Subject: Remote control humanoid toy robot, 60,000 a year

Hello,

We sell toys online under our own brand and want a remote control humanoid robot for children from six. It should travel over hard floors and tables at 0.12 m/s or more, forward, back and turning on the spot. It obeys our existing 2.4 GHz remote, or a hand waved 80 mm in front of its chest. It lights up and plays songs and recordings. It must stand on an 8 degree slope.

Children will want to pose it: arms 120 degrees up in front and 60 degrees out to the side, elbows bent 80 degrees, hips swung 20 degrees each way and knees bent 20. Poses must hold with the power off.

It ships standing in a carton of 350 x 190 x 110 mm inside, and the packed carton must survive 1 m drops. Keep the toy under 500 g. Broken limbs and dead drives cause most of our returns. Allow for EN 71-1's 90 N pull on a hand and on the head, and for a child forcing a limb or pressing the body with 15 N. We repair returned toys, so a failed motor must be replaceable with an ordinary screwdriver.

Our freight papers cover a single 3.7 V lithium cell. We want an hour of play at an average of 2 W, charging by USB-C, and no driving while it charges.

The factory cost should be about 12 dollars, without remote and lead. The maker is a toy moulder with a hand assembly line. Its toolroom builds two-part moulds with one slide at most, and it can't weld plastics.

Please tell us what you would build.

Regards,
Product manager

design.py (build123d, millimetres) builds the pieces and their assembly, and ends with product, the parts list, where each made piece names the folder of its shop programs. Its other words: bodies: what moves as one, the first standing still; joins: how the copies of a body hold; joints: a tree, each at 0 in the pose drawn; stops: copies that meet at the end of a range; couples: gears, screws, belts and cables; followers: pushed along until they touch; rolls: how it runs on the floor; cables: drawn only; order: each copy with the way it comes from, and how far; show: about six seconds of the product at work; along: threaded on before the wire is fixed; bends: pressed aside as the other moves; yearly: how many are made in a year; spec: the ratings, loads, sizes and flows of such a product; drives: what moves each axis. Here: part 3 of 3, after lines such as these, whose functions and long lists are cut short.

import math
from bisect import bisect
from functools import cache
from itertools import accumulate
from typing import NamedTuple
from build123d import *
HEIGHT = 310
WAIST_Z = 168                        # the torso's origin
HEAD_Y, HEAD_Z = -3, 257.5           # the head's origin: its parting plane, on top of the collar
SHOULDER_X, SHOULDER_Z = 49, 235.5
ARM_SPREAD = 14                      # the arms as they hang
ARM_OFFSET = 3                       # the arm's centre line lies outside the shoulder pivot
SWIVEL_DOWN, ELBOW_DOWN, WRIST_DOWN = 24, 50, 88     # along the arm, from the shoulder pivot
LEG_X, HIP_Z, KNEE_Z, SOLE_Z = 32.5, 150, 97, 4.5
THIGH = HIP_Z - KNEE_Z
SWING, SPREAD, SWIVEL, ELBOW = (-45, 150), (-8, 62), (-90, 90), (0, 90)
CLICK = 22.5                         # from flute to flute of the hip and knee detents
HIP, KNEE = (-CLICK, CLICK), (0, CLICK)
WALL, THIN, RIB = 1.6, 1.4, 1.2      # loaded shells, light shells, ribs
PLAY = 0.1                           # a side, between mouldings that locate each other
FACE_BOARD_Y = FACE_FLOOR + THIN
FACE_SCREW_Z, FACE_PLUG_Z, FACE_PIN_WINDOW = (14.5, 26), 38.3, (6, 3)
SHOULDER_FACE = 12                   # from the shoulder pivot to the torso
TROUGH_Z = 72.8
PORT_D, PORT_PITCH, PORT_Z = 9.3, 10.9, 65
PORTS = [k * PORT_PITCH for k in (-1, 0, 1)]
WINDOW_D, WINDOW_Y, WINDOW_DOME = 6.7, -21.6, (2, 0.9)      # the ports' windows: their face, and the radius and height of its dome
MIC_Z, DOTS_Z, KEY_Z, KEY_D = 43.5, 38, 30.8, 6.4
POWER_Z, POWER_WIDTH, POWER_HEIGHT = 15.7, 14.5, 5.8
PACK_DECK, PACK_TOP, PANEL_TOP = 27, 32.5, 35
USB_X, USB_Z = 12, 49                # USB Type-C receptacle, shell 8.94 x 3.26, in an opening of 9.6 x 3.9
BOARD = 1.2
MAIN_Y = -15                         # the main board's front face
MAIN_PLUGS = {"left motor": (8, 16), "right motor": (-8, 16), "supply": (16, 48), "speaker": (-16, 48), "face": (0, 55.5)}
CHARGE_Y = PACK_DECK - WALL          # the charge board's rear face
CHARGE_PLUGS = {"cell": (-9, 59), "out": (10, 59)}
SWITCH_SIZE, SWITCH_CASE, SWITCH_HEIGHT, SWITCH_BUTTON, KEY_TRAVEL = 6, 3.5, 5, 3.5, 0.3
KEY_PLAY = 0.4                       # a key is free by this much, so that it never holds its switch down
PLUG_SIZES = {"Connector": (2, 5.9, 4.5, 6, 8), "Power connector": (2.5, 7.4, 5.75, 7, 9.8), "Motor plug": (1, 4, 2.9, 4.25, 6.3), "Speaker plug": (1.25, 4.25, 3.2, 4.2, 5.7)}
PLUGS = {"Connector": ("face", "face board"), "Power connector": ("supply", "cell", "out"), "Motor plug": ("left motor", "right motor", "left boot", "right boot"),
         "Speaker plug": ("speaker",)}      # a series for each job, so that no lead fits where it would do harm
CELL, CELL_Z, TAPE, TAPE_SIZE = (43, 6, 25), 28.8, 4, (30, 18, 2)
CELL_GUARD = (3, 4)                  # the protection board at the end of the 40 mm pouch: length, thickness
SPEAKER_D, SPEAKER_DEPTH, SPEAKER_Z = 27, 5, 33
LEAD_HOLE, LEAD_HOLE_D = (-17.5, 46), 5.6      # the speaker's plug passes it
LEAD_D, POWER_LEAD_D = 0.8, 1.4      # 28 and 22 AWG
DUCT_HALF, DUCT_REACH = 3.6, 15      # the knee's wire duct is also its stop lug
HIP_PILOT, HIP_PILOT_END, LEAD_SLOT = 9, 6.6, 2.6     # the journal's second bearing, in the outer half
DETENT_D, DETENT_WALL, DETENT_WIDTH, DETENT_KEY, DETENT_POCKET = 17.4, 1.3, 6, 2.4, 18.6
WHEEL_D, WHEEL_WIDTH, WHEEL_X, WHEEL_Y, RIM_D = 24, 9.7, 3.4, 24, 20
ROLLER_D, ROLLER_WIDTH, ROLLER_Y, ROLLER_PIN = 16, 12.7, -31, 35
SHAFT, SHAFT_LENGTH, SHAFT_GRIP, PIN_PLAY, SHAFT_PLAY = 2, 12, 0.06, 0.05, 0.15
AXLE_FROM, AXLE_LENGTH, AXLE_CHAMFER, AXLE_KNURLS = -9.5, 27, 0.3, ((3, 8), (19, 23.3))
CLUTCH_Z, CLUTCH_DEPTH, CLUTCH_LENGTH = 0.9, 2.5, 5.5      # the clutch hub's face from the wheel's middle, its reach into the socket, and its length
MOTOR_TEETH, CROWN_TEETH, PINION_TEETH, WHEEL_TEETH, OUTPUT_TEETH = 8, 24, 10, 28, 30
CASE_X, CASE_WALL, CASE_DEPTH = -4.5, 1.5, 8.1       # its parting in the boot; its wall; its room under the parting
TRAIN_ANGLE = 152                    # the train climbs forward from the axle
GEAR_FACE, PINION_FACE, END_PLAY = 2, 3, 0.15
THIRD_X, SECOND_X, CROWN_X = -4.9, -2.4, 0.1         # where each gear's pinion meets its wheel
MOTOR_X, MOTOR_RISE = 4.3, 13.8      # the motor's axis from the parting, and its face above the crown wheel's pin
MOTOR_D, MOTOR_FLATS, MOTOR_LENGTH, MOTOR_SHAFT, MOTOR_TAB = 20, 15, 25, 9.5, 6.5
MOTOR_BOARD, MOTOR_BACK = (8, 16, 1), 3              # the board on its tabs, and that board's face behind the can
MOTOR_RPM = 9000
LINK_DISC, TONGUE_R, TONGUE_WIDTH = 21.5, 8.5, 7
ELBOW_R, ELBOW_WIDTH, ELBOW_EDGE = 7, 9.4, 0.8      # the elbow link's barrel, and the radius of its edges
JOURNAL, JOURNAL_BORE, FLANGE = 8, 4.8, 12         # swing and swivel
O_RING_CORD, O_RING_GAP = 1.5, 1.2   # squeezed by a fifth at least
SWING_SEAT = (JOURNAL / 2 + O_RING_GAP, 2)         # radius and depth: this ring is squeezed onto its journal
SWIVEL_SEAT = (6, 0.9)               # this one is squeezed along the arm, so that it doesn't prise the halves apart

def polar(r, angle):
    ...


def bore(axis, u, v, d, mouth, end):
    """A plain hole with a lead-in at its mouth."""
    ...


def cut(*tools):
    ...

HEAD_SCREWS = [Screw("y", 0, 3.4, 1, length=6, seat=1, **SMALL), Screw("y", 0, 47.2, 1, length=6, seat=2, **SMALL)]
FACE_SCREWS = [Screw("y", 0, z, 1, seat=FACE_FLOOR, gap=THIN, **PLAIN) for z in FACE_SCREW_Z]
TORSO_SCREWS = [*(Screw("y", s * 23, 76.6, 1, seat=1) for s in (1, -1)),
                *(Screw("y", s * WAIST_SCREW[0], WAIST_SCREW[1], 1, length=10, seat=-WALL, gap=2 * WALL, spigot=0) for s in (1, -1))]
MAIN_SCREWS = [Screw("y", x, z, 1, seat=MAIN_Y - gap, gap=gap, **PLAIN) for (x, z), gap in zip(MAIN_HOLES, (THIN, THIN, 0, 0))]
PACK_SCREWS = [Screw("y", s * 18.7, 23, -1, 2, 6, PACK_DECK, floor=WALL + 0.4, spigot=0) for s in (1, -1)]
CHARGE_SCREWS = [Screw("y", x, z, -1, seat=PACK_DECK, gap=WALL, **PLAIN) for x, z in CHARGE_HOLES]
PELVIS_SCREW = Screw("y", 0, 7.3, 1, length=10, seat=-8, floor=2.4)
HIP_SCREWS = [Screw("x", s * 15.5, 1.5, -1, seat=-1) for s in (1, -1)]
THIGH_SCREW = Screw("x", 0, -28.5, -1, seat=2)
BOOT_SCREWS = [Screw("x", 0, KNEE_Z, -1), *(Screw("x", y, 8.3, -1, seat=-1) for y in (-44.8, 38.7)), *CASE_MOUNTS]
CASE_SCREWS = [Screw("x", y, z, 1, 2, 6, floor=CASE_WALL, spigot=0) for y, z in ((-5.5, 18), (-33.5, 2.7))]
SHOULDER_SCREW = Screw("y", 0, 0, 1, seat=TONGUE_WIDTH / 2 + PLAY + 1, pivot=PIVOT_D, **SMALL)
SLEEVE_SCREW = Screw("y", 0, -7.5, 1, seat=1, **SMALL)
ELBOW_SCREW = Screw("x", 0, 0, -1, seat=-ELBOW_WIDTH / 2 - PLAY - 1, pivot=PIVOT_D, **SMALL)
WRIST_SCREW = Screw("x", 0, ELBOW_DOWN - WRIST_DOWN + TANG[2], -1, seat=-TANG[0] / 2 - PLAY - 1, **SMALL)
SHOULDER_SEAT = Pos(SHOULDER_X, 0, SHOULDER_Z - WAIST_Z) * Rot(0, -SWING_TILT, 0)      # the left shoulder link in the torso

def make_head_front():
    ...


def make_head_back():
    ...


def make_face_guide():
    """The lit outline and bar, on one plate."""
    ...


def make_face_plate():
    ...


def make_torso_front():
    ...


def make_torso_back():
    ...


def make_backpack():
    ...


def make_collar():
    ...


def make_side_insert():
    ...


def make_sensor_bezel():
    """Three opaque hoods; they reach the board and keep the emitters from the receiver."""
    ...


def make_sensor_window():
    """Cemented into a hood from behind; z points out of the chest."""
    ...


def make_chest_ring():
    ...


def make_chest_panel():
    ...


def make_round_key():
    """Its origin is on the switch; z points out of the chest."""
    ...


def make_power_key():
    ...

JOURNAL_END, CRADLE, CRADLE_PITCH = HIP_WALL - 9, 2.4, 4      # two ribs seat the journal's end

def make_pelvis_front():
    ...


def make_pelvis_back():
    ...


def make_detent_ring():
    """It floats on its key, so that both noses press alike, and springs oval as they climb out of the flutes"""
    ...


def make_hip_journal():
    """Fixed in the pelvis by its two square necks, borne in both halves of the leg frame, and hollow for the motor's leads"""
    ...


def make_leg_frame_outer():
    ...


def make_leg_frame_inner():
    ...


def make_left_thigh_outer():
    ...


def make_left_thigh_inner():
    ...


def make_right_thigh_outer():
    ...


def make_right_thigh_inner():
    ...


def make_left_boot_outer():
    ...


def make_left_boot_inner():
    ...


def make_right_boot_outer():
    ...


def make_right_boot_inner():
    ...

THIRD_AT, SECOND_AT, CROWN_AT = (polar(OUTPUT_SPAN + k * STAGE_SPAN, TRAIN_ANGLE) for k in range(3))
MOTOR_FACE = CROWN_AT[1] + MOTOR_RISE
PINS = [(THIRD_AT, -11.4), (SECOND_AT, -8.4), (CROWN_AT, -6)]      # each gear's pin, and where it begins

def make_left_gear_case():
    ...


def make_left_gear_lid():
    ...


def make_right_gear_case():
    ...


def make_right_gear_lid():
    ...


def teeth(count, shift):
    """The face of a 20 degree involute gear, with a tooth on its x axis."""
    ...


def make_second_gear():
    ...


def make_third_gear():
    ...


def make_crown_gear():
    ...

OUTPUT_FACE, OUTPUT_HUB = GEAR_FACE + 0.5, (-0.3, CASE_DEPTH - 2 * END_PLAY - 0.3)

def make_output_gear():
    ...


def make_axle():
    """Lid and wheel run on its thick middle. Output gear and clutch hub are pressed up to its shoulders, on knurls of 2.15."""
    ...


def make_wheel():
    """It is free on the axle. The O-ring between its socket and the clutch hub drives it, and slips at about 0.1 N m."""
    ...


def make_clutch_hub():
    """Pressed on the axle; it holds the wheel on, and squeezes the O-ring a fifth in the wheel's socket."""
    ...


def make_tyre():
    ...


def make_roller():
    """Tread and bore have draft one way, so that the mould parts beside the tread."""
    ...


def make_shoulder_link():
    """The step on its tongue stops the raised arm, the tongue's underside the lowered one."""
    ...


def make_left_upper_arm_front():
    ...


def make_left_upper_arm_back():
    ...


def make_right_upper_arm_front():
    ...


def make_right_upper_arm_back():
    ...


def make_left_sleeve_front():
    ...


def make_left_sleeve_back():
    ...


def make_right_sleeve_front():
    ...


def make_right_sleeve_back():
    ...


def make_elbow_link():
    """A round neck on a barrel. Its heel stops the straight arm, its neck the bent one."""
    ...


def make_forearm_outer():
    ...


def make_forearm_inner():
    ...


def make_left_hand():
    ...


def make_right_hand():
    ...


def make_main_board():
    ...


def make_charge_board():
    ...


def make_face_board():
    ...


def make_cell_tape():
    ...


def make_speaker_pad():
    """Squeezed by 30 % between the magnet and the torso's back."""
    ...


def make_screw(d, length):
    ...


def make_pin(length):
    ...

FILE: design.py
def make_o_ring():
    with BuildPart() as part:
        Torus((JOURNAL + O_RING_CORD) / 2, O_RING_CORD / 2)
    return part.part


def make_motor():
    with BuildPart() as part:
        with BuildSketch():
            Circle(MOTOR_D / 2)
            Rectangle(MOTOR_FLATS, MOTOR_D, mode=Mode.INTERSECT)
        extrude(amount=-MOTOR_LENGTH)
        with BuildSketch():
            Circle(3)
        extrude(amount=1.6)
        with BuildSketch(Plane.XY.offset(-MOTOR_LENGTH)):
            Circle(5)
        extrude(amount=-2)
        with BuildSketch(Plane.XY.offset(-MOTOR_LENGTH)):
            with Locations((0, MOTOR_TAB), (0, -MOTOR_TAB)):
                Rectangle(2, 0.4)
        extrude(amount=-MOTOR_BACK - 0.6)
        Hole(SHAFT / 2 + 0.02)
        with Locations((0, 0, -MOTOR_LENGTH - MOTOR_BACK)):
            Box(*MOTOR_BOARD, align=(Align.CENTER, Align.CENTER, Align.MIN))
    return part.part


def make_motor_shaft():
    with BuildPart() as part:
        with BuildSketch(Plane.XY.offset(-MOTOR_LENGTH - 1.5)):
            Circle(SHAFT / 2)
        extrude(amount=MOTOR_LENGTH + 1.5 + MOTOR_SHAFT)
    return part.part


def make_motor_pinion():
    with BuildPart() as part:
        extrude(teeth(MOTOR_TEETH, 0), 5, dir=(0, 0, -1))
        cut(bore("z", 0, 0, SHAFT - SHAFT_GRIP, -5, 0))
    return part.part


def make_cell():
    (length, thickness, width), (guard, guard_thickness) = CELL, CELL_GUARD
    with BuildPart() as part:
        with Locations((guard / 2, 0, 0)):
            Box(length - guard, thickness, width)
        fillet(part.edges().filter_by(Axis.X), 1.5)
        with Locations(((guard - length) / 2, 0, 0)):
            Box(guard, guard_thickness, width)
    return part.part


def make_speaker():
    """The rim's face is at z = 0, the magnet below."""
    r = SPEAKER_D / 2
    with BuildPart() as part:
        with BuildSketch(Plane.XZ):
            Polygon((0, -0.6), (4, -1.2), (r - 1.2, -0.5), (r - 1.2, 0), (r, 0), (r, -2), (7, -2.8), (7, -SPEAKER_DEPTH), (0, -SPEAKER_DEPTH), align=None)
        revolve(axis=Axis.Z)
    return part.part


def make_switch():
    with BuildPart() as part:
        Box(SWITCH_SIZE, SWITCH_SIZE, SWITCH_CASE, align=(Align.CENTER, Align.CENTER, Align.MIN))
        with Locations((0, 0, SWITCH_CASE)):
            Hole(SWITCH_BUTTON / 2 + 0.03, 2 + KEY_TRAVEL)
    return part.part


def make_switch_button():
    with BuildPart() as part:
        with BuildSketch(Plane.XY.offset(SWITCH_CASE - 2)):
            Circle(SWITCH_BUTTON / 2)
        extrude(amount=SWITCH_HEIGHT - SWITCH_CASE + 2)
    return part.part


def keyed_plug(size):
    """A socket with its plug in it."""
    _, width, depth, height, mated = size
    with BuildPart() as part:
        Box(width, depth, height, align=(Align.CENTER, Align.CENTER, Align.MIN))
        Box(width - 0.5, depth - 1.1, mated, align=(Align.CENTER, Align.CENTER, Align.MIN))
        with Locations((0, depth / 2, height - 1.5)):
            Box(1, 0.8, 3)
    return part.part


def make_connector():
    return keyed_plug(PLUG_SIZES["Connector"])


def make_power_connector():
    return keyed_plug(PLUG_SIZES["Power connector"])


def make_motor_plug():
    return keyed_plug(PLUG_SIZES["Motor plug"])


def make_speaker_plug():
    return keyed_plug(PLUG_SIZES["Speaker plug"])


def make_usb_socket():
    with BuildPart() as part:
        with BuildSketch():
            SlotOverall(8.94, 3.26, rotation=90)
        extrude(amount=PANEL_TOP - CHARGE_Y - 0.3)
        with BuildSketch(part.faces().sort_by(Axis.Z)[-1]):
            SlotOverall(8.34, 2.56, rotation=90)
            Rectangle(0.7, 6.7, mode=Mode.SUBTRACT)
        extrude(amount=-6.2, mode=Mode.SUBTRACT)
    return part.part


# ================================================================ where everything sits; hand is 1 for the robot's left, -1 for its right
HANDS = {1: "left", -1: "right"}
TRUNK, HEAD, HIPS = Pos(0, 0, WAIST_Z), Pos(0, HEAD_Y, HEAD_Z), Pos(0, 0, HIP_Z)
TURN = {1: Pos(), -1: Rot(0, 0, 180)}
LINK_AT = {s: TURN[s] * TRUNK * SHOULDER_SEAT for s in HANDS}
ARM_AT = {s: Pos(s * SHOULDER_X, 0, SHOULDER_Z) * Rot(0, -s * ARM_SPREAD, 0) for s in HANDS}
SLEEVE_AT, ELBOW_AT, WRIST_AT = ({s: ARM_AT[s] * Pos(s * ARM_OFFSET, 0, -down) for s in HANDS} for down in (SWIVEL_DOWN, ELBOW_DOWN, WRIST_DOWN))
LEG_AT, BOOT_AT = ({s: Pos(s * LEG_X, 0, z) for s in HANDS} for z in (HIP_Z, 0))
CASE_AT = {s: BOOT_AT[s] * Pos(s * CASE_X, WHEEL_Y, WHEEL_D / 2) for s in HANDS}


def outward(hand, x, at=(0, 0), angle=0):
    """For a round piece whose z points outward, turned by angle."""
    return Plane((hand * x, *at), x_dir=(0, *polar(1, angle)), z_dir=(hand, 0, 0)).location


def facing(way, x, y, z):
    """For a flat piece whose z points backward (1) or forward (-1)."""
    return Plane((x, y, z), x_dir=(1, 0, 0), z_dir=(0, way, 0)).location


def meshed(angle, count):
    """The turn of the pinion that meshes with a wheel at this angle."""
    return TRAIN_ANGLE + 180 - 180 / PINION_TEETH + (TRAIN_ANGLE - angle) * count / PINION_TEETH


THIRD_TURN = meshed(TRAIN_ANGLE, OUTPUT_TEETH)
SECOND_TURN = meshed(THIRD_TURN, WHEEL_TEETH)
CROWN_TURN = meshed(SECOND_TURN, WHEEL_TEETH)
MOTOR_TURN = 180 + 180 / MOTOR_TEETH + (CROWN_TURN - 90) * CROWN_TEETH / MOTOR_TEETH
RATIO = CROWN_TEETH / MOTOR_TEETH * (WHEEL_TEETH / PINION_TEETH) ** 2 * OUTPUT_TEETH / PINION_TEETH
MOTOR_AT = {s: CASE_AT[s] * Pos(s * MOTOR_X, CROWN_AT[0], MOTOR_FACE) * Rot(180, 0, 0) for s in HANDS}
PINION_AT = {s: MOTOR_AT[s] * Pos(0, 0, MOTOR_SHAFT) * Rot(0, 0, -s * MOTOR_TURN) for s in HANDS}
PLUG_AT = {**{name: TRUNK * facing(1, x, MAIN_Y + BOARD, z) for name, (x, z) in MAIN_PLUGS.items()},
           **{name: TRUNK * facing(-1, x, CHARGE_Y - BOARD, z) for name, (x, z) in CHARGE_PLUGS.items()},
           "face board": HEAD * facing(1, 0, FACE_BOARD_Y + BOARD, FACE_PLUG_Z),
           **{f"{side} boot": MOTOR_AT[s] * Pos(0, 0, -MOTOR_LENGTH - MOTOR_BACK) * Rot(180, 0, 0) for s, side in HANDS.items()}}
WHEEL_AT = {s: CASE_AT[s] * outward(s, WHEEL_X - CASE_X) for s in HANDS}
SWITCH_AT = [TRUNK * facing(-1, 0, MAIN_Y, z) for z in (POWER_Z, KEY_Z)]
CELL_Y = CHARGE_Y - TAPE - CELL[1] / 2
SPEAKER_Y = PANEL_TOP - WALL
TONGUE_RING, ELBOW_RING = (width / 2 + PLAY - (O_RING_GAP - PLAY) / 2 for width in (TONGUE_WIDTH, ELBOW_WIDTH))

# Each set of screws: its name, the body that carries it, the frame that it is given in, and the hand.
SCREW_SETS = [("head", "trunk", HEAD, 1, HEAD_SCREWS), ("face", "trunk", HEAD, 1, FACE_SCREWS), ("torso", "trunk", TRUNK, 1, TORSO_SCREWS),
              ("main", "trunk", TRUNK, 1, MAIN_SCREWS), ("pack", "trunk", TRUNK, 1, PACK_SCREWS), ("charge", "trunk", TRUNK, 1, CHARGE_SCREWS),
              ("pelvis", "trunk", HIPS, 1, [PELVIS_SCREW]),
              *((f"{side} {name}", f"{side} {body}", frames[s], s, screws) for s, side in HANDS.items() for name, body, frames, screws in [
                  ("hip", "thigh", LEG_AT, HIP_SCREWS), ("thigh", "thigh", LEG_AT, [THIGH_SCREW]), ("boot", "boot", BOOT_AT, BOOT_SCREWS),
                  ("case", "boot", CASE_AT, CASE_SCREWS), ("shoulder", "upper arm", ARM_AT, [SHOULDER_SCREW]),
                  ("sleeve", "sleeve", SLEEVE_AT, [SLEEVE_SCREW]), ("forearm", "forearm", ELBOW_AT, [ELBOW_SCREW, WRIST_SCREW])])]
SCREWS = [(name, body, (screw.d, screw.length), frame * screw.place(s)) for name, body, frame, s, screws in SCREW_SETS for screw in screws]
SCREW_NAMES = {(2, 6): "Short screw", (2, 8): "Small screw", (2.3, 8): "Shell screw", (2.3, 10): "Long screw"}
SCREW_COPIES = [f"{SCREW_NAMES[row[2]]}-{sum(other[2] == row[2] for other in SCREWS[:k + 1])}" for k, row in enumerate(SCREWS)]


def screws_of(size):
    return [place * make_screw(*size) for _, _, this, place in SCREWS if this == size]


if __name__ == "__main__":
    o_ring, connector, switch, wheel, tyre, roller = make_o_ring(), make_connector(), make_switch(), make_wheel(), make_tyre(), make_roller()
    motor, motor_shaft, motor_pinion = make_motor(), make_motor_shaft(), make_motor_pinion()
    assembly = Compound(children=[
        TRUNK * make_torso_front(),  # Torso front-1
        TRUNK * make_torso_back(),  # Torso back-1
        TRUNK * make_backpack(),  # Backpack-1
        TRUNK * make_collar(),  # Collar-1
        *[TRUNK * TURN[s] * make_side_insert() for s in HANDS],  # Side insert
        TRUNK * make_sensor_bezel(),  # Sensor bezel-1
        *[TRUNK * facing(-1, x, WINDOW_Y, PORT_Z) * make_sensor_window() for x in PORTS],  # Sensor window
        TRUNK * make_chest_ring(),  # Chest ring-1
        TRUNK * make_chest_panel(),  # Chest panel-1
        TRUNK * facing(-1, 0, MAIN_Y - SWITCH_HEIGHT, KEY_Z) * make_round_key(),  # Round key-1
        TRUNK * make_power_key(),  # Power key-1
        TRUNK * facing(-1, 0, MAIN_Y + BOARD, 0) * make_main_board(),  # Main board-1
        *[place * switch for place in SWITCH_AT],  # Switch
        *[place * make_switch_button() for place in SWITCH_AT],  # Switch button
        TRUNK * facing(-1, 0, CHARGE_Y, 0) * make_charge_board(),  # Charge board-1
        TRUNK * facing(1, USB_X, CHARGE_Y, USB_Z) * make_usb_socket(),  # USB socket-1
        *[PLUG_AT[name] * connector for name in PLUGS["Connector"]],  # Connector
        *[PLUG_AT[name] * make_power_connector() for name in PLUGS["Power connector"]],  # Power connector
        *[PLUG_AT[name] * make_motor_plug() for name in PLUGS["Motor plug"]],  # Motor plug
        PLUG_AT["speaker"] * make_speaker_plug(),  # Speaker plug-1
        TRUNK * facing(-1, 0, CHARGE_Y, CELL_Z) * make_cell_tape(),  # Cell tape-1
        TRUNK * Pos(0, CELL_Y, CELL_Z) * make_cell(),  # Cell-1
        TRUNK * facing(1, 0, SPEAKER_Y, SPEAKER_Z) * make_speaker(),  # Speaker-1
        TRUNK * facing(1, 0, PACK_DECK, SPEAKER_Z) * make_speaker_pad(),  # Speaker pad-1
        HEAD * make_head_front(),  # Head front-1
        HEAD * make_head_back(),  # Head back-1
        HEAD * make_face_guide(),  # Face guide-1
        HEAD * make_face_plate(),  # Face plate-1
        HEAD * facing(-1, 0, FACE_BOARD_Y + BOARD, 0) * make_face_board(),  # Face board-1
        HIPS * make_pelvis_front(),  # Pelvis front-1
        HIPS * make_pelvis_back(),  # Pelvis back-1
        *[LEG_AT[s] * TURN[s] * make_hip_journal() for s in HANDS],  # Hip journal
        *[LEG_AT[s] * TURN[s] * make_leg_frame_outer() for s in HANDS],  # Leg frame outer
        *[LEG_AT[s] * TURN[s] * make_leg_frame_inner() for s in HANDS],  # Leg frame inner
        *[LEG_AT[s] * TURN[s] * outward(1, -DETENT_WIDTH - PLAY, angle=180) * make_detent_ring() for s in HANDS],  # Detent ring
        *[LEG_AT[s] * TURN[s] * outward(1, -DETENT_WIDTH - PLAY, (0, -THIGH)) * make_detent_ring() for s in HANDS],  # Detent ring
        LEG_AT[1] * make_left_thigh_outer(),  # Left thigh outer-1
        LEG_AT[1] * make_left_thigh_inner(),  # Left thigh inner-1
        LEG_AT[-1] * make_right_thigh_outer(),  # Right thigh outer-1
        LEG_AT[-1] * make_right_thigh_inner(),  # Right thigh inner-1
        BOOT_AT[1] * make_left_boot_outer(),  # Left boot outer-1
        BOOT_AT[1] * make_left_boot_inner(),  # Left boot inner-1
        BOOT_AT[-1] * make_right_boot_outer(),  # Right boot outer-1
        BOOT_AT[-1] * make_right_boot_inner(),  # Right boot inner-1

        CASE_AT[1] * make_left_gear_case(),  # Left gear case-1
        CASE_AT[1] * make_left_gear_lid(),  # Left gear lid-1
        CASE_AT[-1] * make_right_gear_case(),  # Right gear case-1
        CASE_AT[-1] * make_right_gear_lid(),  # Right gear lid-1
        *[MOTOR_AT[s] * motor for s in HANDS],  # Motor
        *[MOTOR_AT[s] * motor_shaft for s in HANDS],  # Motor shaft
        *[PINION_AT[s] * motor_pinion for s in HANDS],  # Motor pinion
        *[CASE_AT[s] * outward(s, x, at) * make_pin(SHAFT_LENGTH) for s in HANDS for at, x in PINS],  # Gear pin
        *[CASE_AT[s] * outward(s, CROWN_X, CROWN_AT, CROWN_TURN) * make_crown_gear() for s in HANDS],  # Crown gear
        *[CASE_AT[s] * outward(s, SECOND_X, SECOND_AT, SECOND_TURN) * make_second_gear() for s in HANDS],  # Second gear
        *[CASE_AT[s] * outward(s, THIRD_X, THIRD_AT, THIRD_TURN) * make_third_gear() for s in HANDS],  # Third gear
        *[CASE_AT[s] * outward(s, END_PLAY - OUTPUT_HUB[0] - CASE_DEPTH, angle=TRAIN_ANGLE) * make_output_gear() for s in HANDS],  # Output gear
        *[CASE_AT[s] * outward(s, AXLE_FROM) * make_axle() for s in HANDS],  # Axle
        *[WHEEL_AT[s] * wheel for s in HANDS],  # Wheel
        *[WHEEL_AT[s] * tyre for s in HANDS],  # Tyre
        *[WHEEL_AT[s] * Pos(0, 0, CLUTCH_Z) * make_clutch_hub() for s in HANDS],  # Clutch hub
        *[BOOT_AT[s] * outward(s, WHEEL_X, (ROLLER_Y, ROLLER_D / 2)) * roller for s in HANDS],  # Roller
        *[BOOT_AT[s] * outward(s, -ROLLER_PIN / 2, (ROLLER_Y, ROLLER_D / 2)) * make_pin(ROLLER_PIN) for s in HANDS],  # Roller pin
        *[LINK_AT[s] * make_shoulder_link() for s in HANDS],  # Shoulder link
        ARM_AT[1] * make_left_upper_arm_front(),  # Left upper arm front-1
        ARM_AT[1] * make_left_upper_arm_back(),  # Left upper arm back-1
        ARM_AT[-1] * make_right_upper_arm_front(),  # Right upper arm front-1
        ARM_AT[-1] * make_right_upper_arm_back(),  # Right upper arm back-1
        SLEEVE_AT[1] * make_left_sleeve_front(),  # Left sleeve front-1
        SLEEVE_AT[1] * make_left_sleeve_back(),  # Left sleeve back-1
        SLEEVE_AT[-1] * make_right_sleeve_front(),  # Right sleeve front-1
        SLEEVE_AT[-1] * make_right_sleeve_back(),  # Right sleeve back-1
        *[ELBOW_AT[s] * make_elbow_link() for s in HANDS],  # Elbow link
        *[ELBOW_AT[s] * TURN[s] * make_forearm_outer() for s in HANDS],  # Forearm outer
        *[ELBOW_AT[s] * TURN[s] * make_forearm_inner() for s in HANDS],  # Forearm inner
        WRIST_AT[1] * make_left_hand(),  # Left hand-1
        WRIST_AT[-1] * make_right_hand(),  # Right hand-1
        *[LINK_AT[s] * outward(1, -SHOULDER_FACE - SWING_SEAT[1] / 2 - PLAY) * o_ring for s in HANDS],  # O-ring
        *[LINK_AT[s] * facing(1, 0, -TONGUE_RING, 0) * o_ring for s in HANDS],  # O-ring
        *[SLEEVE_AT[s] * Pos(0, 0, SWIVEL_SEAT[1] / 2) * o_ring for s in HANDS],  # O-ring
        *[ELBOW_AT[s] * outward(1, ELBOW_RING) * o_ring for s in HANDS],  # O-ring
        *[WHEEL_AT[s] * Pos(0, 0, CLUTCH_Z + CLUTCH_DEPTH / 2) * o_ring for s in HANDS],  # O-ring
        *screws_of((2, 6)),  # Short screw
        *screws_of((2, 8)),  # Small screw
        *screws_of((2.3, 8)),  # Shell screw
        *screws_of((2.3, 10)),  # Long screw
    ])


# ================================================================ the product
def point(frame, x=0, y=0, z=0):
    return [round(v, 3) for v in (frame * Pos(x, y, z)).position]


def way(frame, x=0, y=0, z=0):
    return [round(b - a, 5) for a, b in zip(frame.position, (frame * Pos(x, y, z)).position)]


def made(material, finish, *names, **more):
    return {name: {"folder": name.lower().replace(" ", "_"), "material": material, "finish": finish, **more} for name in names}


def handed(*names):
    return [f"{side.title()} {name}" for name in names for side in HANDS.values()]


def put(copies, source=None, travel=0):
    return {"put": [copies] if isinstance(copies, str) else copies, **({"from": list(source), "travel": travel} if source else {})}


def screwed(name, source):
    return put([copy for copy, row in zip(SCREW_COPIES, SCREWS) if row[0] == name], source, 45)


def group(name, *steps):
    return {"group": name, "steps": list(steps)}


def hinge(name, on, moves, at, axis, span=None, holds_by=None):
    return {"name": name, "type": "hinge", "on": on, "moves": moves, "at": at, "axis": axis, **({"range": list(span), "holds_by": holds_by} if span else {})}


def lead(colour, *through, d=LEAD_D):
    return {"d": d, "finish": f"{colour} plastic", "through": [list(stop) for stop in through]}


def plug(name, pole, sense=1, body="trunk"):
    """A lead's end in its plug; sense is -1 where it arrives."""
    pitch, *_, mated = next(PLUG_SIZES[piece] for piece, names in PLUGS.items() if name in names)
    return body, point(PLUG_AT[name], pole * pitch / 2, 0, mated), way(PLUG_AT[name], z=sense)


WHITE, DARK, BLACK, BLUE = "#f2f2f4 plastic", "#333436 plastic", "#18181a plastic", "#27b4ee plastic"
PICKED_UP = {"lifted": True}         # the toy is taken off the floor to pose its legs
POLES = {1: "red", -1: "black"}
FRONT, BACK, UP, DOWN = (0, -1, 0), (0, 1, 0), (0, 0, 1), (0, 0, -1)
CONNECTORS = {name: f"{piece}-{k}" for piece, names in PLUGS.items() for k, name in enumerate(names, 1)}
WINDOWS = [f"Sensor window-{k + 1}" for k in range(len(PORTS))]
MOTOR_NAME = f"130 brushed DC motor 3.7 V {MOTOR_RPM} rpm 0.9 mN m, 1.1 A stalled, with an end board for its socket and 100 nF"


def side_of(s):
    """Bodies, joints, drive, cables and order of assembly of one arm and one leg."""
    side, n = HANDS[s], 1 if s > 0 else 2
    own = lambda name: f"{side.title()} {name}-1"
    copy = lambda name, step=0: f"{name}-{n + 2 * step}"
    named = lambda name: f"{side} {name}"
    pins = [f"Gear pin-{3 * n - k}" for k in (2, 1, 0)]
    swing_ring, spread_ring, swivel_ring, elbow_ring, clutch_ring = (copy("O-ring", k) for k in range(5))
    socket = CONNECTORS[named("boot")]
    hip_ring, knee_ring = copy("Detent ring"), copy("Detent ring", 1)
    out, inward, across = (s, 0, 0), (-s, 0, 0), [1, 0, 0]
    arm_in = way(ARM_AT[s], -s)
    bodies = {
        "shoulder": [copy("Shoulder link"), swing_ring, spread_ring],
        "upper arm": [own("upper arm front"), own("upper arm back")],
        "sleeve": [own("sleeve front"), own("sleeve back"), copy("Elbow link"), swivel_ring, elbow_ring],
        "forearm": [copy("Forearm outer"), copy("Forearm inner"), own("hand")],
        "thigh": [copy("Leg frame inner"), copy("Leg frame outer"), own("thigh outer"), own("thigh inner"), hip_ring, knee_ring],
        "boot": [own("boot outer"), own("boot inner"), own("gear case"), own("gear lid"), copy("Motor"), socket, *pins, copy("Roller pin")],
        "wheel": [copy("Axle"), copy("Output gear"), copy("Clutch hub"), clutch_ring, copy("Wheel"), copy("Tyre")],
        "third gear": [copy("Third gear")], "second gear": [copy("Second gear")], "crown gear": [copy("Crown gear")],
        "rotor": [copy("Motor shaft"), copy("Motor pinion")], "roller": [copy("Roller")]}
    bodies = {named(name): copies + [c for c, row in zip(SCREW_COPIES, SCREWS) if row[1] == named(name)] for name, copies in bodies.items()}
    joints = [
        hinge(named("swing"), "trunk", named("shoulder"), point(LINK_AT[s], -SHOULDER_FACE - 2), way(LINK_AT[s], -s), SWING, [swing_ring, "Torso back-1"]),
        hinge(named("spread"), named("shoulder"), named("upper arm"), point(ARM_AT[s]), [0, -s, 0], SPREAD, [spread_ring, own("upper arm front" if s > 0 else "upper arm back")]),
        hinge(named("swivel"), named("upper arm"), named("sleeve"), point(SLEEVE_AT[s], z=2), way(SLEEVE_AT[s], z=s), SWIVEL, [swivel_ring, own("upper arm back")]),
        hinge(named("elbow"), named("sleeve"), named("forearm"), point(ELBOW_AT[s]), way(ELBOW_AT[s], -1), ELBOW, [elbow_ring, copy("Forearm outer" if s > 0 else "Forearm inner")]),
        hinge(named("hip"), "trunk", named("thigh"), point(LEG_AT[s], -s * 8), [-1, 0, 0], HIP, [hip_ring, copy("Hip journal")]) | PICKED_UP,
        hinge(named("knee"), named("thigh"), named("boot"), point(BOOT_AT[s], z=KNEE_Z), across, KNEE, [knee_ring, own("boot inner")]) | PICKED_UP,
        hinge(named("wheel"), named("boot"), named("wheel"), point(CASE_AT[s]), across),
        *(hinge(named(name), named("boot"), named(name), point(CASE_AT[s], s * x, *at), across)
          for name, at, x in (("third gear", THIRD_AT, THIRD_X), ("second gear", SECOND_AT, SECOND_X), ("crown gear", CROWN_AT, CROWN_X))),
        hinge(named("rotor"), named("boot"), named("rotor"), point(MOTOR_AT[s]), [0, 0, s]),
        hinge(named("roller"), named("boot"), named("roller"), point(BOOT_AT[s], s * WHEEL_X, ROLLER_Y, ROLLER_D / 2), across)]
    stops = [{"joint": named(joint), "at": at, "between": pair} for joint, span, pair in [
        ("swing", SWING, [copy("Shoulder link"), "Torso back-1"]), ("spread", SPREAD, [copy("Shoulder link"), own("upper arm front" if s > 0 else "upper arm back")]),
        ("elbow", ELBOW, [copy("Elbow link"), copy("Forearm outer")]), ("hip", HIP, [copy("Hip journal"), copy("Leg frame outer")]),
        ("knee", KNEE, [copy("Leg frame outer"), own("boot outer")])] for at in span]
    stops += [{"joint": named("swivel"), "at": at, "between": [own(f"sleeve {half}"), own(f"upper arm {half}")]} for at, half in zip(SWIVEL, ("front", "back"))]
    couples = [{"follows": named(follower), "drive": named(driver), "ratio": ratio, "between": [copy(a), copy(b)]} for follower, driver, ratio, a, b in [
        ("third gear", "wheel", -OUTPUT_TEETH / PINION_TEETH, "Third gear", "Output gear"),
        ("second gear", "third gear", -WHEEL_TEETH / PINION_TEETH, "Second gear", "Third gear"),
        ("crown gear", "second gear", -WHEEL_TEETH / PINION_TEETH, "Crown gear", "Second gear"),
        ("rotor", "crown gear", CROWN_TEETH / MOTOR_TEETH, "Motor pinion", "Crown gear")]]
    joins = [[copy("Motor pinion"), copy("Motor shaft"), "press"], [copy("Output gear"), copy("Axle"), "press"], [copy("Clutch hub"), copy("Axle"), "press"],
             [clutch_ring, copy("Clutch hub"), "press"], [clutch_ring, copy("Wheel"), "press"], [copy("Tyre"), copy("Wheel"), "press"], [socket, copy("Motor"), "solder"]]
    thigh = lambda x, y, z, heading=DOWN: (named("thigh"), point(LEG_AT[s], x, y, z), heading)
    boot = lambda x, y, z, heading: (named("boot"), point(BOOT_AT[s], x, y, z), heading)
    cables = [lead(colour, plug(named("motor"), pole),
                   ("trunk", point(TRUNK, s * 6.5 + pole * 0.5, -2, 9), DOWN), ("trunk", point(HIPS, s * 4.8, pole * 0.5, 5), DOWN),
                   ("trunk", point(HIPS, s * (JOURNAL_END + 1), pole * 0.5, 0), out), ("trunk", point(LEG_AT[s], s * HIP_PILOT_END, pole * 0.5, 0), out),
                   thigh(s * 9.6, pole * 0.5, -3.6), thigh(s * 6.8, pole * 0.5, -11.5, (-s * 0.3, 0, -1)), thigh(s * 4 + pole * 0.6, 5.5, THIGH_SCREW.v + 3),
                   thigh(s * 3.5 + pole * 0.6, 5.6, -THIGH), thigh(s * 2.5 + pole * 0.6, 0, -THIGH - 10), thigh(s * 2 + pole * 0.6, 0, -THIGH - DUCT_REACH),
                   boot(s * 6 + pole * 0.6, 6, 75, BACK), boot(0, 13 + s * pole * 0.6, 75, inward), boot(-s * 4 + pole * 0.6, 6, 78, (0, -1, 0.2)),
                   plug(named("boot"), pole, -1, named("boot"))) for pole, colour in POLES.items()]
    # The gears are greased before the lid goes on. Each motor's harness comes with both plugs on: one is pushed through the hip journal,
    # the leads are laid in the open leg frame, and the other is plugged into the motor before the boot is closed; the order has no step for leads
    leg = [
        group(named("axle"), put(copy("Axle")), put(copy("Output gear"), inward, 14)),
        group(named("motor"), put([copy("Motor"), copy("Motor shaft")]), put(socket, UP, 6), put(copy("Motor pinion"), DOWN, 10)),
        group(named("wheel"), put(copy("Wheel")), put(copy("Tyre"), out, 14), put(clutch_ring, out, 8)),
        group(named("drive"), put(own("gear case")), put(pins, out, 16), put("@" + named("axle"), out, 16), put(copy("Third gear"), out, 20), put(copy("Second gear"), out, 20),
              put(copy("Crown gear"), out, 20), put("@" + named("motor"), out, 20), put(own("gear lid"), out, 24), screwed(named("case"), out),
              put("@" + named("wheel"), out, 20), put(copy("Clutch hub"), out, 14)),
        group(named("thigh"), put(copy("Leg frame inner")), put([hip_ring, knee_ring], out, 14), put(copy("Hip journal"), out, 30), put(copy("Leg frame outer"), out, 16),
              screwed(named("hip"), inward), put(own("thigh outer"), out, 20), put(own("thigh inner"), inward, 28), screwed(named("thigh"), inward)),
        group(named("leg"), put(own("boot outer")), put("@" + named("drive"), inward, 30), put(copy("Roller pin"), inward, 24), put(copy("Roller"), inward, 32),
              put("@" + named("thigh"), inward, 36), put(own("boot inner"), inward, 36), screwed(named("boot"), inward))]
    arm = [
        group(named("link"), put(copy("Shoulder link")), {"put": [swing_ring], "in_place": "opened"}, put(spread_ring, (0, -s, 0), 6)),
        group(named("sleeve"), put(own("sleeve front")), put(copy("Elbow link"), BACK, 16), put(own("sleeve back"), BACK, 16), screwed(named("sleeve"), BACK),
              {"put": [swivel_ring], "in_place": "opened"}, put(elbow_ring, way(ARM_AT[s], 1), 6)),
        group(named("forearm"), put(copy("Forearm outer")), put(own("hand"), arm_in, 16), put("@" + named("sleeve"), arm_in, 24),
              put(copy("Forearm inner"), arm_in, 18), screwed(named("forearm"), arm_in)),
        group(named("arm"), put(own("upper arm front")), put("@" + named("forearm"), BACK, 18), put("@" + named("link"), BACK, 18), put(own("upper arm back"), BACK, 18),
              screwed(named("shoulder"), BACK))]
    # 0.9 mN m at the motor, 65 % through four stages; 1.05 mN m at the current limit. Bridge and shunt take 5 % of the volts.
    drive = {"joint": named("wheel"), "by": [copy("Motor"), copy("Motor shaft")], "rated": 0.04, "peak": 0.048, "speed": round(0.95 * MOTOR_RPM * 6 / RATIO)}
    return {"bodies": bodies, "joints": joints, "stops": stops, "couples": couples, "joins": joins, "cables": cables, "order": leg + arm, "drives": [drive],
            "bends": [[hip_ring, copy("Hip journal")], [knee_ring, own("boot inner")]]}


def key_of(n, name, key, guide):
    """A key in its guide, and the switch that it presses and that pushes it back."""
    switch, button = f"Switch-{n}", f"Switch button-{n}"
    slide = lambda body, z, free=0: {"name": body, "type": "slide", "on": "trunk", "moves": body, "at": point(SWITCH_AT[n - 1], z=z), "axis": list(BACK), "range": [-free, KEY_TRAVEL]}
    return {"bodies": {f"{name} key": [key], f"{name} switch": [button]},
            "joints": [slide(f"{name} key", 11, KEY_PLAY) | {"holds_by": "hand"}, slide(f"{name} switch", SWITCH_CASE)],
            "stops": [{"joint": f"{name} key", "at": at, "between": [key, other]} for at, other in ((-KEY_PLAY, guide), (KEY_TRAVEL, button))],
            "followers": [{"joint": f"{name} switch", "between": [button, key], "toward": -1}]}


UNITS = [side_of(1), side_of(-1), key_of(1, "power", "Power key-1", "Torso front-1"), key_of(2, "mode", "Round key-1", "Chest panel-1")]


def gathered(key):
    return [item for unit in UNITS for item in unit.get(key, [])]


def pose(**angles):
    return {f"{side} {joint}": pair[k] for joint, pair in angles.items() for k, side in enumerate(HANDS.values())}


product = {
    "name": "Remote-control humanoid toy robot",
    "yearly": 60000,
    "pieces": {
        **made("ABS", WHITE, "Torso front", "Torso back", "Backpack", "Chest panel", "Round key", "Power key", "Pelvis front", "Pelvis back", "Forearm outer", "Forearm inner",
               *handed("thigh outer", "thigh inner", "boot outer", "boot inner", "upper arm front", "upper arm back", "sleeve front", "sleeve back")),
        **made("ABS", DARK, "Head front", "Head back", "Collar", "Side insert", "Leg frame outer", "Leg frame inner"),
        **made("ABS", BLACK, "Face plate", "Sensor bezel"),    # carbon black, which stops infrared
        **made("PC", BLUE, "Face guide", "Chest ring"),      # translucent
        **made("PC", BLACK, "Sensor window"),                # dyed to pass infrared only
        **made("PVC", "#77787c plastic", *handed("hand")),
        **made("acetal (POM)", DARK, "Shoulder link", "Elbow link", "Hip journal", "Roller"),
        **made("acetal (POM)", BLACK, "Wheel", "Clutch hub", *handed("gear case", "gear lid")),
        **made("acetal (POM)", WHITE, "Detent ring", flexible=True),
        **made("acetal (POM)", WHITE, "Second gear", "Output gear"),
        **made("PA6", "#e9e4cf plastic", "Crown gear", "Third gear"),
        **made("TPE", BLACK, "Tyre"),
        **made("cold-heading steel C10C", "nickel steel", "Axle"),
        **made("foam", "black foam", "Cell tape", "Speaker pad"),
        **made("FR4", "green plastic", "Main board", "Charge board", "Face board"),
        **{name: {"bought": f"TAPPING {d}x{length}"} for (d, length), name in SCREW_NAMES.items()},
        "Gear pin": {"bought": f"ISO2338 {SHAFT}x{SHAFT_LENGTH}"},
        "Roller pin": {"bought": f"ISO2338 {SHAFT}x{ROLLER_PIN}"},
        "O-ring": {"bought": f"ORING {JOURNAL}x{O_RING_CORD}"},
        "Motor": {"bought": MOTOR_NAME, "material": "steel", "finish": "zinc steel", "grams": 16},
        "Motor shaft": {"bought": MOTOR_NAME, "material": "steel", "finish": "steel", "grams": 1},
        "Motor pinion": {"bought": "acetal motor pinion, module 0.5, 8 teeth, for a 2 mm shaft", "material": "acetal (POM)", "finish": WHITE, "grams": 0.1},
        "Cell": {"bought": "lithium polymer cell 602540 3.7 V 600 mAh 3 C, two leads, 43 long with a protection board that cuts off on overcharge, deep discharge, short circuit and heat", "material": "aluminium", "finish": "aluminium", "grams": 13},
        "Speaker": {"bought": "loudspeaker 27 x 5, 8 ohm 0.5 W", "material": "steel", "finish": BLACK, "grams": 5},
        **{name: {"bought": "tactile switch 6 x 6 x 5, surface mount, 50 mA, sprung back with 1.6 N", "material": "PA6", "finish": BLACK, "grams": grams}
           for name, grams in (("Switch", 0.25), ("Switch button", 0.05))},
        "Connector": {"bought": "JST PH 2-pin socket B2B-PH-K with plug PHR-2, 2 A", "material": "PA6", "finish": WHITE, "grams": 0.2},
        "Power connector": {"bought": "JST XH 2-pin socket B2B-XH-A with plug XHP-2, 3 A", "material": "PA6", "finish": WHITE, "grams": 0.4},
        "Motor plug": {"bought": "JST SH 2-pin socket BM02B-SRSS-TB with plug SHR-02V-S, 1 A", "material": "PA6", "finish": WHITE, "grams": 0.1},
        "Speaker plug": {"bought": "Molex PicoBlade 2-pin socket 53047-0210 with plug 51021-0200, 1 A", "material": "PA6", "finish": WHITE, "grams": 0.1},
        "USB socket": {"bought": "USB Type-C receptacle GCT USB4115-03-C, upright, 9.3 high, 24 contacts", "material": "stainless steel 304", "finish": "stainless steel", "grams": 0.7}},
    "bodies": {"trunk": ["Torso front-1"], **{name: copies for unit in UNITS for name, copies in unit["bodies"].items()}},
    "joins": [*gathered("joins"), ["Chest panel-1", "Chest ring-1", "glue"], ["Cell tape-1", "Torso back-1", "glue"], ["Cell-1", "Cell tape-1", "glue"],
              ["Speaker pad-1", "Speaker-1", "glue"], ["USB socket-1", "Charge board-1", "solder"], ["Switch-1", "Main board-1", "solder"], ["Switch-2", "Main board-1", "solder"],
              *([CONNECTORS[name], f"{piece} board-1", "solder"] for piece, names in (("Main", MAIN_PLUGS), ("Charge", CHARGE_PLUGS), ("Face", ["face board"])) for name in names),
              *([window, "Sensor bezel-1", "glue"] for window in WINDOWS), ["Pelvis back-1", "Pelvis front-1", "glue"]],
    "joints": gathered("joints"),
    "stops": gathered("stops"),
    "couples": gathered("couples"),
    "followers": gathered("followers"),
    "bends": gathered("bends"),
    "drives": gathered("drives"),
    "rolls": {"along": list(FRONT), "wheels": [[f"{side} {joint}", f"{piece}-{k + 1}"] for k, side in enumerate(HANDS.values()) for joint, piece in (("wheel", "Tyre"), ("roller", "Roller"))]},
    # Rails. USB 5 V, 0.3 A: the charger and its red lamp on the charge board. While it is plugged in, a MOSFET there parts the robot from the cell.
    #   Cell 3.7 V, 0.5 A in play, 1.5 A with both motors at their limit and the speaker at its peak: cell leads, charge board and its resettable fuse, supply leads,
    #   and the main board's two power MOSFETs. The power key toggles them through a latch chip, so it cuts the drives whatever the controller does.
    #   They switch on over 2 ms, so that the rail's capacitors draw 0.4 A at most and the latch keeps its supply.
    #   3.0 V, 60 mA, from the main board's regulator: controller, sound memory, radio, infrared emitters and receiver, and the microphone with its amplifier.
    # Loads. Each wheel motor: a bridge of four MOSFETs (AO3401A and AO3400A, 4 A), by two leads through waist, hip journal, leg frame and knee duct.
    #   The controller reads the bridge's shunt and cuts the duty back at 0.56 A. That keeps a reversal under the 1.75 m/s2 that would lift the toes; starts ramp over 0.4 s.
    #   Speaker: a MOSFET with a series resistor and a freewheel diode, 0.3 A and 0.35 W, by two leads through the back.
    #   Face LEDs: a transistor, by two leads up the neck. Chest LEDs and both keys sit on the main board. There is no brake, encoder or fan.
    # The supply and speaker leads hang in loops, long enough to be plugged in with the torso's halves lying side by side.
    "cables": [
        *gathered("cables"),
        *(cable for pole, colour in POLES.items() for cable in (
            lead(colour, plug("face", pole), ("trunk", point(TRUNK, pole * 0.6, -3.6, 62), UP), ("trunk", point(TRUNK, 2 + pole * 0.6, -4.6, TROUGH_Z - 3), UP),
                 ("trunk", point(TRUNK, 2 + pole * 0.6, -4.6, TROUGH_Z + 2), UP), ("trunk", point(HEAD, 4.1 + pole * 0.5, -1.3, -3), UP), ("trunk", point(HEAD, 4.1 + pole * 0.5, -1.3, 6), UP),
                 ("trunk", point(HEAD, 7 + pole * 0.6, -1.3, 30), UP), ("trunk", point(HEAD, 7 + pole * 0.6, 3, 39), BACK), ("trunk", point(HEAD, 3.8, 10 + pole * 0.6, 38.5), (-1, 0, 0)),
                 plug("face board", pole, -1)),
            lead(colour, plug("out", pole), ("trunk", point(TRUNK, 8 + pole, 8.5, 52), DOWN), ("trunk", point(TRUNK, 4 + pole, 9.5, 28), DOWN),
                 ("trunk", point(TRUNK, 12, 8.5, 18 + pole), (1, 0, 0)), ("trunk", point(TRUNK, 20 - pole, 6, 28), UP), ("trunk", point(TRUNK, 19.5, 3.5 + pole, 40), UP),
                 plug("supply", pole, -1), d=POWER_LEAD_D),
            lead(colour, ("trunk", point(TRUNK, (CELL_GUARD[0] - CELL[0]) / 2, CELL_Y + pole, CELL_Z + CELL[2] / 2), UP),
                 ("trunk", point(TRUNK, -20.3, 15.5 + pole, 49), (0, -0.7, 1)), ("trunk", point(TRUNK, -15, 7.5 - pole, 57.5), (1, 0, 0.3)), plug("cell", pole, -1), d=POWER_LEAD_D),
            lead(colour, plug("speaker", pole), ("trunk", point(TRUNK, -17 + pole * 0.6, 0, 42), DOWN), ("trunk", point(TRUNK, -19 + pole * 0.6, 3, 26), DOWN),
                 ("trunk", point(TRUNK, -12.5, 6, 18.5 + pole * 0.6), (1, 0.3, 0)), ("trunk", point(TRUNK, -6 - pole * 0.6, 8, 26), UP),
                 ("trunk", point(TRUNK, -12 - pole * 0.6, 9, 40), (-0.5, 0.2, 1)), ("trunk", point(TRUNK, LEAD_HOLE[0] + pole * 0.6, CHARGE_Y - 6, LEAD_HOLE[1]), BACK),
                 ("trunk", point(TRUNK, LEAD_HOLE[0] + pole * 0.6, PACK_DECK - 0.3, LEAD_HOLE[1]), BACK),
                 ("trunk", point(TRUNK, -8.2 + pole, SPEAKER_Y - 2.4, SPEAKER_Z + 6.5 + pole), (0.8, 0.25, -0.5)))))],
    "order": [
        *gathered("order"),
        group("legs", put("Pelvis front-1"), put("@left leg", BACK, 70), put("@right leg", BACK, 70), put("Pelvis back-1", BACK, 36), screwed("pelvis", BACK)),
        group("face board", put("Face board-1"), put(CONNECTORS["face board"], BACK, 6)),
        group("head", put("Head front-1"), put("Face guide-1", FRONT, 12), put("Face plate-1", FRONT, 12), put("@face board", BACK, 12), screwed("face", BACK),
              put("Head back-1", BACK, 16), screwed("head", BACK), put("Collar-1", DOWN, 26)),
        group("bezel", put("Sensor bezel-1"), put(WINDOWS, BACK, 9)),
        group("chest", put("Chest ring-1"), put("Chest panel-1", FRONT, 8), put("Round key-1", BACK, 14)),
        group("main board", put("Main board-1"), *(put([f"Switch-{n}", f"Switch button-{n}"], FRONT, 6) for n in (1, 2)), put([CONNECTORS[name] for name in MAIN_PLUGS], BACK, 6)),
        group("charge board", put("Charge board-1"), put("USB socket-1", BACK, 6), put([CONNECTORS[name] for name in CHARGE_PLUGS], FRONT, 6)),
        group("backpack", put("Backpack-1"), put("Speaker-1", FRONT, 12), put("Speaker pad-1", FRONT, 8)),
        group("back", put("Torso back-1"), put("@backpack", BACK, 10), screwed("pack", FRONT), put("@charge board", FRONT, 42), screwed("charge", FRONT),
              put("Cell tape-1", FRONT, 34), put("Cell-1", FRONT, 34)),
        put("Torso front-1"), put("@chest", BACK, 32), put("Power key-1", BACK, 32), put("@bezel", BACK, 32), put("@main board", BACK, 28), screwed("main", BACK),
        put(["Side insert-1", "Side insert-2"], BACK, 26), put("@head", BACK, 28), put("@left arm", BACK, 20), put("@right arm", BACK, 20), put("@legs", BACK, 24),
        put("@back", BACK, 44), screwed("torso", BACK)],
    "show": [
        {"move": {"power key": KEY_TRAVEL}, "seconds": 0.2},
        {"move": {"power key": 0}, "seconds": 0.1},
        {"light": True, "seconds": 0.2},
        {"move": {"roll": 160, **pose(swing=(40, -30), elbow=(60, 30))}, "seconds": 1.2},
        {"move": pose(swing=(10, 140), spread=(55, 15), swivel=(-60, 45), elbow=(85, 45), hip=(CLICK, 0), knee=(CLICK, 0)), "seconds": 1.1},
        {"move": pose(swing=(60, 70), spread=(30, 45), hip=(0, 0), knee=(0, 0)), "seconds": 0.7},
        {"move": pose(swing=(130, -20), spread=(10, 50), swivel=(45, -60), elbow=(40, 85), hip=(0, CLICK), knee=(0, CLICK)), "seconds": 1},
        {"move": pose(swing=(0, 0), spread=(0, 0), swivel=(0, 0), elbow=(0, 0), hip=(0, 0), knee=(0, 0)), "seconds": 1},
        {"move": {"roll": 0}, "seconds": 1.2}],
    # The stops are sized for a child's 15 N at the end of a limb. The loads are the toy standard's pull of 90 N (EN 71-1) on a hand and on the head.
    "spec": {"grams": 410, "size": [169, 95, HEIGHT], "volts": 3.7, "watts": 2, "run_hours": 1,
             "loads": [{"on": "Left hand-1", "newtons": 90, "way": way(ARM_AT[1], z=-1), "at": point(WRIST_AT[1], 4.5, 0, -10)},
                       {"on": "Head back-1", "newtons": 90, "way": list(UP), "at": point(HEAD, 0, 3, 5)}]},
}
